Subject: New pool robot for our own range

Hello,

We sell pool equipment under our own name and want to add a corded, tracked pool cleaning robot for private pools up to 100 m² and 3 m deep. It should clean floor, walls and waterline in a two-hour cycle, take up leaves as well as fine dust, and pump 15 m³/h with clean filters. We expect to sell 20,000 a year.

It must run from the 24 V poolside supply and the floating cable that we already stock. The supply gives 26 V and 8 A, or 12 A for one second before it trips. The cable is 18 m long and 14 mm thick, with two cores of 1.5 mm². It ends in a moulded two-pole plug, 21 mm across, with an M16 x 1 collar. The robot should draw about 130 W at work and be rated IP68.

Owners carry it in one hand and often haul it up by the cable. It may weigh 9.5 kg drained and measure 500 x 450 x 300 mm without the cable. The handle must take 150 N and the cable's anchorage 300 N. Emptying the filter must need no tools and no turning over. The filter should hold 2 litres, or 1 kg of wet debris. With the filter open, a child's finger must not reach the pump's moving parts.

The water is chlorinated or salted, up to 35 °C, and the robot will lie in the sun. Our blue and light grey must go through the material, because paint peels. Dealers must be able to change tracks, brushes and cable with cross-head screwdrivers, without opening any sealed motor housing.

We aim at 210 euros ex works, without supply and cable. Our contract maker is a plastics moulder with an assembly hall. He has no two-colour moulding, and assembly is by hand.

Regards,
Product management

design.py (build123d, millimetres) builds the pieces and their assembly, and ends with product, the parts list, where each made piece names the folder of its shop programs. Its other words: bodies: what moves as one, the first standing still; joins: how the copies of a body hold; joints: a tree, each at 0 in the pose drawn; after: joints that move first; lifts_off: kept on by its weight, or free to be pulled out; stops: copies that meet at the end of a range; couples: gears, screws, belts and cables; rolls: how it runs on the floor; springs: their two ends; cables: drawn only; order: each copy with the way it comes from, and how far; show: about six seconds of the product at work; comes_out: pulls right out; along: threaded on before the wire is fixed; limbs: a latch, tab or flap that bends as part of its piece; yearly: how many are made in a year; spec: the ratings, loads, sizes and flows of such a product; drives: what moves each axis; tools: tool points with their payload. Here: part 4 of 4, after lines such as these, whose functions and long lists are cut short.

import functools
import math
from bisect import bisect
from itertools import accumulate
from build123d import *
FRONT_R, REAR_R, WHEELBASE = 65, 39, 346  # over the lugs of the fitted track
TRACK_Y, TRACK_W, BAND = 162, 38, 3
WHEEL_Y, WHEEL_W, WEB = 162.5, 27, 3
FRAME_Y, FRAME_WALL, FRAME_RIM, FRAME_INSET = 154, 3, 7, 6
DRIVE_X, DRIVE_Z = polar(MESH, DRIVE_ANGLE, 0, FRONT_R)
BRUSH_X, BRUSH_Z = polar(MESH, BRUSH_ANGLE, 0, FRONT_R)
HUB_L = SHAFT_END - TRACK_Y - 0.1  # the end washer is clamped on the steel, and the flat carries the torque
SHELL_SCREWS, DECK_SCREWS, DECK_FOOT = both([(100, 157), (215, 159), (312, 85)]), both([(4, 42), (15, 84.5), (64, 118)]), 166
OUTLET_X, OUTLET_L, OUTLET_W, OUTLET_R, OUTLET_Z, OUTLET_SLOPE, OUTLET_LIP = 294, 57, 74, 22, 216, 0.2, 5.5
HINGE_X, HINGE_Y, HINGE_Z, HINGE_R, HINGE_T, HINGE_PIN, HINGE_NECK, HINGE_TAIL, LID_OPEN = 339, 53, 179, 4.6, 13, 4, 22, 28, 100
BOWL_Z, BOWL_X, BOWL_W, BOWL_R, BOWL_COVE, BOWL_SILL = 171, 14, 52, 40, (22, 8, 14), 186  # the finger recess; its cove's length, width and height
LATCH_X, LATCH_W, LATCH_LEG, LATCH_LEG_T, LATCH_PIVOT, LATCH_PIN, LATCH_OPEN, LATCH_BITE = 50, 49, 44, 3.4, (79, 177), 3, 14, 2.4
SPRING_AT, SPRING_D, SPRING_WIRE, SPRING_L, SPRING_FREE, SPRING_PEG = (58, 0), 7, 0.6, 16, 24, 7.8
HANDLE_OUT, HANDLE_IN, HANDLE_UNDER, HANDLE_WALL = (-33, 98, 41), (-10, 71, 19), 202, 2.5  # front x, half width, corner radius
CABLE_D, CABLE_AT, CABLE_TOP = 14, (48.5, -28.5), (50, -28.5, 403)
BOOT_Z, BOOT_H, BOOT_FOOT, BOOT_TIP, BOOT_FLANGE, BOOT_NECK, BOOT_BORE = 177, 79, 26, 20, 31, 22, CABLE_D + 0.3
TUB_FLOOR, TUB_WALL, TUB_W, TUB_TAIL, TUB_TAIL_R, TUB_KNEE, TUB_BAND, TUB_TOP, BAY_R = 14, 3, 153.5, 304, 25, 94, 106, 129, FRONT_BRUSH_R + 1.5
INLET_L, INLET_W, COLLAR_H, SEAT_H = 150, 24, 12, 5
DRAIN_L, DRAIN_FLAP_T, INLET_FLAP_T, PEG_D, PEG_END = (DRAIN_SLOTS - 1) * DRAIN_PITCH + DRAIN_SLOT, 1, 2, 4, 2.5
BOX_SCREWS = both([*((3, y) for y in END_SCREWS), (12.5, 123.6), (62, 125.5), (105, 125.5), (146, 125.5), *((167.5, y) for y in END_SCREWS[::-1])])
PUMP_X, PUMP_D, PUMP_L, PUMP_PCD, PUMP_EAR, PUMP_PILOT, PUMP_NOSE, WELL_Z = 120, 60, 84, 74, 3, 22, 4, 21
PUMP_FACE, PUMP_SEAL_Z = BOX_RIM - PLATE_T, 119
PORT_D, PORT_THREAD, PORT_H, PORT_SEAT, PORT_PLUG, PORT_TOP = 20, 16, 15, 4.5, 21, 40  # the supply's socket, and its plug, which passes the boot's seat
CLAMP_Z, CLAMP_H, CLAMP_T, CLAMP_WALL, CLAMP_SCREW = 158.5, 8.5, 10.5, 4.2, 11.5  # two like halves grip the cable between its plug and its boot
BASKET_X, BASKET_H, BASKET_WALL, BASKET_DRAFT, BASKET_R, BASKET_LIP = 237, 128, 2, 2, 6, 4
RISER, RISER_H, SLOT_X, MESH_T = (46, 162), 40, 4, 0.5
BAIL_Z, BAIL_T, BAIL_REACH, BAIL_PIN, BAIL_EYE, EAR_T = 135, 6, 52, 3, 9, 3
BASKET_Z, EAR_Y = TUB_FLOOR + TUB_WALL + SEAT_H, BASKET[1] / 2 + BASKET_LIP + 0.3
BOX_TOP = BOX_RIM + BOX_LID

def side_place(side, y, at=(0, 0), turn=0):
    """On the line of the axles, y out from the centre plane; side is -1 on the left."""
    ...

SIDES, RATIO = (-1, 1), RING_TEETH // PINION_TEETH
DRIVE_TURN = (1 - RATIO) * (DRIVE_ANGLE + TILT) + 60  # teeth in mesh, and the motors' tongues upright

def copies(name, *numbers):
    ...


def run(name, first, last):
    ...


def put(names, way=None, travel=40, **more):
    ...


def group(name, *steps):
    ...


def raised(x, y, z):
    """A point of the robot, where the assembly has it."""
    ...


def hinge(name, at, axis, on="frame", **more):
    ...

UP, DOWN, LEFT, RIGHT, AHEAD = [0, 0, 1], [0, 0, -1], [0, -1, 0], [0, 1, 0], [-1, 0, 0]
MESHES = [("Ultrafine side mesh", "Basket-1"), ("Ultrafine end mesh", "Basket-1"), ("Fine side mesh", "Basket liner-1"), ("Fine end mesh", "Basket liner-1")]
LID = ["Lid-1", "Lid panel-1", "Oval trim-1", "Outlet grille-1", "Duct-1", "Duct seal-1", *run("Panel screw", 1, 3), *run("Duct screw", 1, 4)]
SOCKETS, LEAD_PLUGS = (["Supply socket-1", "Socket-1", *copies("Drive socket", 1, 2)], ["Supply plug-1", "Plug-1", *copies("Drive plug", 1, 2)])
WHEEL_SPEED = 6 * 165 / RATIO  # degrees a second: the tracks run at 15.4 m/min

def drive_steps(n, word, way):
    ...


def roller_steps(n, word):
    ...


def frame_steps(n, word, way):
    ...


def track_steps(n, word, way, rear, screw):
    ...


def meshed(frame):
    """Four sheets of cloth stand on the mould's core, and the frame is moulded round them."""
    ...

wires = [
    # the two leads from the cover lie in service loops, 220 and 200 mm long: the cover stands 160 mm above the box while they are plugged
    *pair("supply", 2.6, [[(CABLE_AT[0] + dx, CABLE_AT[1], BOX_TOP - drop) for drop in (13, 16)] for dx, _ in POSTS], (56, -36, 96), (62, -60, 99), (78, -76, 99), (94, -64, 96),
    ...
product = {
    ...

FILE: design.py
    "bodies": {
        "frame": ["Chassis-1"],
        "left wheel": ["Drive wheel-1"],
        "right wheel": ["Drive wheel-2"],
        **{f"{word} pinion": [f"{name}-{n}" for name in ("Pinion", "Drive shaft", "Coupling", "Gearmotor shaft", "Shaft washer", "Shaft screw")] for n,
           word in ((1, "left"), (2, "right"))},
        "front brush": ["Front brush-1", "Brush tube-1", "Brush axle-1", *copies("Brush hub", 1, 2), "Pinion-3", "Shaft washer-3", "Shaft screw-3"],
        "rear brush": ["Rear brush-1", "Brush tube-2", "Brush axle-2", *copies("Brush hub", 3, 4), "Rear wheel-1", *copies("Shaft washer", 4, 5), *copies("Shaft screw", 4, 5)],
        "idler": ["Idler wheel-1"],
        "impeller": ["Impeller-1", "Pump shaft-1", "Impeller screw-1"],
        "latch": ["Latch-1"],
        "lid": LID,
        "basket": ["Basket-1", "Basket liner-1", "Basket cover-1", "Cover seal-1", "Inlet flap-1", *run("Flap clip", 7, 9), *(c for name, _ in MESHES for c in copies(name, 1, 2))],
        "basket handle": ["Basket handle-1", *copies("Basket pin", 1, 2)],
    },
    "joins": [
        *([bush, f"{word} frame-1", "snap"] for n, word in ((1, "Left"), (2, "Right")) for bush in (*run("Bush", 2 * n - 1, 2 * n), f"Drive bush-{n}")),
        *([f"{word} cover-1", f"{word} frame-1", "snap"] for word in ("Left", "Right")),
        ["Hub badge-1", "Left cover-1", "weld"], ["Hub badge-2", "Right cover-1", "weld"],
        ["Shaft seal-1", "Motor box-1", "press"], ["Shaft seal-2", "Motor box-1", "press"], ["Shaft seal-3", "Box cover-1", "press"],
        *([f"Brush hub-{n + 1}", f"Brush axle-{n // 2 + 1}", "press"] for n in range(4)),
        ["Desiccant-1", "Motor box-1", "press"],
        # every screw in a metal thread is locked with medium-strength threadlocker
        *([f"Shaft screw-{n + 1}", shaft, "glue"] for n, shaft in enumerate((*copies("Drive shaft", 1, 2), *copies("Brush axle", 1, 2, 2)))),
        ["Impeller screw-1", "Pump shaft-1", "glue"],
        *([f"Gearmotor screw-{n + 1}", f"Gearmotor-{n // 4 + 1}", "glue"] for n in range(8)),
        *([c, "Control board-1", "solder"] for c in SOCKETS), *([*mates, "snap"] for mates in zip(LEAD_PLUGS, SOCKETS)),
        *([c, "Box cover-1", "press"] for c in copies("Float", 1, 2)),
        *([c, "Chassis-1", "press"] for c in (*copies("Drain flap", 1, 2), *run("Flap clip", 1, 6))),
        *([c, "Basket-1", "press"] for c in ("Inlet flap-1", *run("Flap clip", 7, 9))),
        ["Nose window-1", "Shell-1", "weld"], *([c, "Deck panel-1", "press"] for c in copies("Latch pin", 1, 2)), ["Cable boot-1", "Deck panel-1", "snap"],
        *([c, "Shell-1", "press"] for c in copies("Hinge pin", 1, 2)),
        ["Oval trim-1", "Lid panel-1", "glue"], ["Outlet grille-1", "Lid-1", "weld"], ["Duct seal-1", "Duct-1", "glue"],
        ["Inlet seal-1", "Chassis-1", "glue"], ["Cover seal-1", "Basket cover-1", "glue"],
        *([frame, c, "overmould"] for name, frame in MESHES for c in copies(name, 1, 2)),
        ["Basket cover-1", "Basket-1", "snap"],
        *([c, "Basket handle-1", "press"] for c in copies("Basket pin", 1, 2)),
    ],
    "joints": [
        *(hinge(f"{word} wheel", [0, s * (WHEEL_Y + WHEEL_W / 2), FRONT_R], LEFT) for s, word in ((-1, "left"), (1, "right"))),
        *(hinge(f"{word} pinion", [DRIVE_X, s * FRAME_Y, DRIVE_Z], LEFT) for s, word in ((-1, "left"), (1, "right"))),
        hinge("front brush", [BRUSH_X, 0, BRUSH_Z], LEFT),
        hinge("rear brush", [WHEELBASE, 0, REAR_R], LEFT),
        hinge("idler", [WHEELBASE, -TRACK_Y - HUB_L / 2, REAR_R], LEFT),
        hinge("impeller", [PUMP_X, 0, PUMP_FACE], UP),
        hinge("latch", [LATCH_PIVOT[0], 0, LATCH_PIVOT[1]], LEFT, range=[0, LATCH_OPEN]),
        hinge("lid", [HINGE_X, 0, HINGE_Z], RIGHT, range=[0, LID_OPEN], after={"latch": LATCH_OPEN}, holds_by="hand"),
        {"name": "basket", "type": "slide", "on": "frame", "moves": "basket", "at": raised(BASKET_X, 0, BASKET_Z), "axis": UP, "range": [0, 190],
         "after": {"latch": LATCH_OPEN, "lid": LID_OPEN}, "comes_out": True, "lifts_off": True},
        hinge("basket handle", [BASKET_X, 0, BASKET_Z + BAIL_Z], LEFT, "basket", range=[0, 180], after={"latch": LATCH_OPEN, "lid": LID_OPEN}, holds_by="hand"),
    ],
    "stops": [
        {"joint": "latch", "at": 0, "between": ["Latch-1", "Deck panel-1"]}, {"joint": "latch", "at": LATCH_OPEN, "between": ["Latch-1", "Deck panel-1"]},
        {"joint": "lid", "at": 0, "between": ["Lid-1", "Shell-1"]}, {"joint": "lid", "at": LID_OPEN, "between": ["Lid-1", "Shell-1"]},
        {"joint": "basket", "at": 0, "between": ["Basket-1", "Chassis-1"]},
    ],
    "couples": [
        {"follows": "left pinion", "drive": "left wheel", "ratio": RATIO, "between": ["Pinion-1", "Drive wheel-1"]},
        {"follows": "right pinion", "drive": "right wheel", "ratio": RATIO, "between": ["Pinion-2", "Drive wheel-2"]},
        {"follows": "front brush", "drive": "left wheel", "ratio": RATIO, "between": ["Pinion-3", "Drive wheel-1"]},
        {"follows": "idler", "drive": "left wheel", "between": ["Idler wheel-1", "Drive wheel-1"], "belt": "Track-1"},
        {"follows": "rear brush", "drive": "right wheel", "between": ["Rear wheel-1", "Drive wheel-2"], "belt": "Track-2"},
    ],
    "limbs": [{"name": "inlet flap", "of": "Inlet flap-1", "box": [[-INLET_W / 2 - 1, -INLET_L, -1], [INLET_W, INLET_L, INLET_FLAP_T + 1]],
               "at": raised(BASKET_X + SLOT_X - INLET_W / 2 - 1, 0, BASKET_Z + RISER_H + INLET_FLAP_T), "axis": LEFT, "range": [0, 70]}],
    "springs": [{"copy": "Latch spring-1", "from": ["frame", raised(*SPRING_AT, BOWL_Z)], "to": ["latch", raised(*SPRING_AT, BOWL_Z + SPRING_L)]}],
    "drives": [
        *({"joint": f"{word} wheel", "by": [f"Gearmotor-{n}", f"Gearmotor shaft-{n}"], "rated": 3.2, "peak": 7, "speed": WHEEL_SPEED} for n, word in ((1, "left"), (2, "right"))),
        {"joint": "impeller", "by": ["Pump motor-1", "Pump shaft-1"], "rated": 0.28, "peak": 0.45, "speed": 6 * 2800},
    ],
    "tools": [{"on": "Basket-1", "at": raised(BASKET_X, 0, BASKET_Z + BASKET_H / 2), "payload_kg": 1}],
    # 24 V DC, 5.4 A at work and 6.2 A with every motor at its rating, from the poolside safety supply through 18 m of floating cable (2 x 1.5 mm2), the sealed plug and socket, and J1.
    # The supply gives 26 V and 8 A, 12 A for a second, and then trips until it is reset. Its switch stops all drives; its program button steps the voltage, read through R10 and R11.
    # 5 V, 100 mA, from regulator U1: the pump's gate driver.  3.3 V, 100 mA, from regulator U2: controller, shunt amplifier, and gyro with tilt and heat sensor, all on the board.
    # Pump motor, 4.1 A at work, 4.4 A rated, 7 A peak on its ramp: fuse F1 of 6.3 A, MOSFET Q1 with freewheel diode; plug J2, 1.25 mm2 like the lead to J1.
    # Its shunt, read by amplifier U8 at 0.4 V an ampere, tells water from air. Its own thermal cut-out stops it whatever Q1 does.
    # Left and right gearmotor, 0.9 A and 2.2 A peak each: fuse F2 of 3 A, H-bridges U5 and U6, whose shunts limit the current and tell the controller of a stall; plugs J3 and J4, 0.34 mm2.
    # The floating cable comes with its plug moulded on, the boot slid on behind it, and a swivel 1.2 m further. The plug is passed through the boot's seat and screwed on, the clamp
    # is shut on the jacket, and the body then slides down the cable; so the cable is changed with the box shut. Only its first 0.3 m is drawn
    "cables": [{"d": CABLE_D, "finish": "#0a7fd0 rubber",
                "through": [["frame", raised(*at), DOWN] for at in (CABLE_TOP, (*CABLE_AT, BOOT_Z + BOOT_H), (*CABLE_AT, BOX_TOP + PORT_TOP - 16))]}, *wires],
    "order": [
        put("Chassis-1"), put(copies("Drain flap", 1, 2), DOWN, 10), put(run("Flap clip", 1, 6), DOWN, 10), put("Inlet seal-1", UP, 120),
        *frame_steps(1, "Left", LEFT), roller_steps(1, "Front"), put("@Front roller", RIGHT, 370), roller_steps(2, "Rear"), put("@Rear roller", RIGHT, 370),
        *frame_steps(2, "Right", RIGHT),
        *(put(copies(name, *numbers), way, 25) for name in ("Pinion", "Shaft washer", "Shaft screw") for numbers, way in (((1, 3), LEFT), ((2,), RIGHT))),
        *track_steps(1, "Left", LEFT, "Idler wheel-1", 5), *track_steps(2, "Right", RIGHT, "Rear wheel-1", 4),
        group("motor unit", put("Motor box-1"), put("Shaft seal-1", LEFT, 15), put("Shaft seal-2", RIGHT, 15), *drive_steps(1, "Left", LEFT), *drive_steps(2, "Right", RIGHT),
              group("board", put("Control board-1"), put(SOCKETS, UP, 15)), put("@board", UP, 70),
              put(run("Board screw", 1, 4), UP, 70), put([*LEAD_PLUGS, "Desiccant-1", "Box gasket-1"], UP, 70),
              group("pump", put("Box cover-1"), put(["Shaft seal-3", "Cable socket-1"], UP, 20), put(["Socket nut-1", "Inner ring-1", "Outer ring-1"], DOWN, 20),
                    put("Cooling plate-1", DOWN, 15), put(["Pump motor-1", "Pump shaft-1"], DOWN, 55), put(run("Pump screw", 1, 4), DOWN, 20)),
              put("@pump", UP, 100), put(run("Box screw", 1, len(BOX_SCREWS)), UP, 20), put("Impeller-1", UP, 30), put(["Impeller screw-1", "Pump ring-1"], UP, 30),
              put(run("Ring screw", 1, 3), UP, 35)),
        put("@motor unit", path=[[*(side_place(-1, 0, turn=DRIVE_TURN).y_axis.direction * 14)], [0, 0, 116]]), put(run("Foot screw", 1, 4), DOWN, 35),
        put("Cable plug-1", UP, 50), put("Cable clamp-1", UP, 15), put("Post screw-1", UP, 25), put("Cable clamp-2", UP, 15), put("Clamp screw-1", LEFT, 25), put("Clamp screw-2", RIGHT, 25),
        put("Post screw-2", UP, 25), put(copies("Float", 1, 2), UP, 30),
        group("body", put("Shell-1"), put("Nose window-1", AHEAD, 15),
              group("deck", put("Deck-1"),
                    group("panel", put("Deck panel-1"), put("Latch spring-1", UP, 25), put("Latch-1", UP, 30), put("Latch pin-1", LEFT, 20), put("Latch pin-2", RIGHT, 20)),
                    put("@panel", UP, 30),
                    group("handle", put("Handle-1"), put("Handle grip-1", DOWN, 25), put(run("Grip screw", 1, 4), DOWN, 15)), put("@handle", UP, 30),
                    put(run("Handle screw", 1, 4), DOWN, 25)),
              put("@deck", UP, 30), put(run("Deck screw", 1, len(DECK_SCREWS)), DOWN, 20)),
        put("@body", UP, 110), put(run("Shell screw", 1, 6), UP, 90), put("Cable boot-1", UP, 50),
        group("filter", *meshed("Basket-1"), put("Inlet flap-1", UP, 110), put(run("Flap clip", 7, 9), UP, 110),
              group("liner", *meshed("Basket liner-1")), put("@liner", UP, 140),
              group("basket top", put("Basket cover-1"), put("Cover seal-1", DOWN, 20)), put("@basket top", UP, 25),
              put("Basket handle-1", UP, 20), put("Basket pin-1", LEFT, 12), put("Basket pin-2", RIGHT, 12)),
        put("@filter", UP, 190),
        group("lid", put("Lid-1"), put("Outlet grille-1", DOWN, 40), put("Lid panel-1", UP, 25), put("Oval trim-1", UP, 10), put(run("Panel screw", 1, 3), DOWN, 15),
              put("Duct-1", DOWN, 70), put(run("Duct screw", 1, 4), DOWN, 55), put("Duct seal-1", DOWN, 10)),
        put("@lid", path=[[2.5, 0, 0.3], [0, 0, 3.3], [-2.5, 0, 7], [0, 0, 100]]), put("Hinge pin-1", LEFT, 50), put("Hinge pin-2", RIGHT, 50),
    ],
    "rolls": {"along": AHEAD, "wheels": [["rear brush", "Rear brush-1"]], "driven_by": "rear brush"},
    "show": [
        {"move": {"left wheel": 360, "right wheel": 360, "impeller": 3600}, "seconds": 2.5, "steady": True},
        {"move": {"latch": LATCH_OPEN}, "seconds": 0.4},
        {"move": {"lid": LID_OPEN}, "seconds": 1},
        {"move": {"basket handle": 90}, "seconds": 0.5},
        {"move": {"basket": 150}, "seconds": 1},
    ],
    "spec": {"grams": 8200, "size": [450, 402, None], "volts": 24, "watts": 130, "ip": 68,
             "flows": [{"of": "water", "bar": 0.08, "in": raised(BASKET_X, 0, TUB_FLOOR + 4), "out": raised(OUTLET_X, 0, OUTLET_Z - 12), "open": {"inlet flap": 70}, "bore": 7}],
             "loads": [{"on": "Handle-1", "newtons": 150, "way": UP, "at": raised(-21, 0, HANDLE_UNDER)},
                       *({"on": half, "newtons": 150, "way": UP, "at": raised(*CABLE_AT, CLAMP_Z + CLAMP_H / 2)} for half in copies("Cable clamp", 1, 2))]},
}
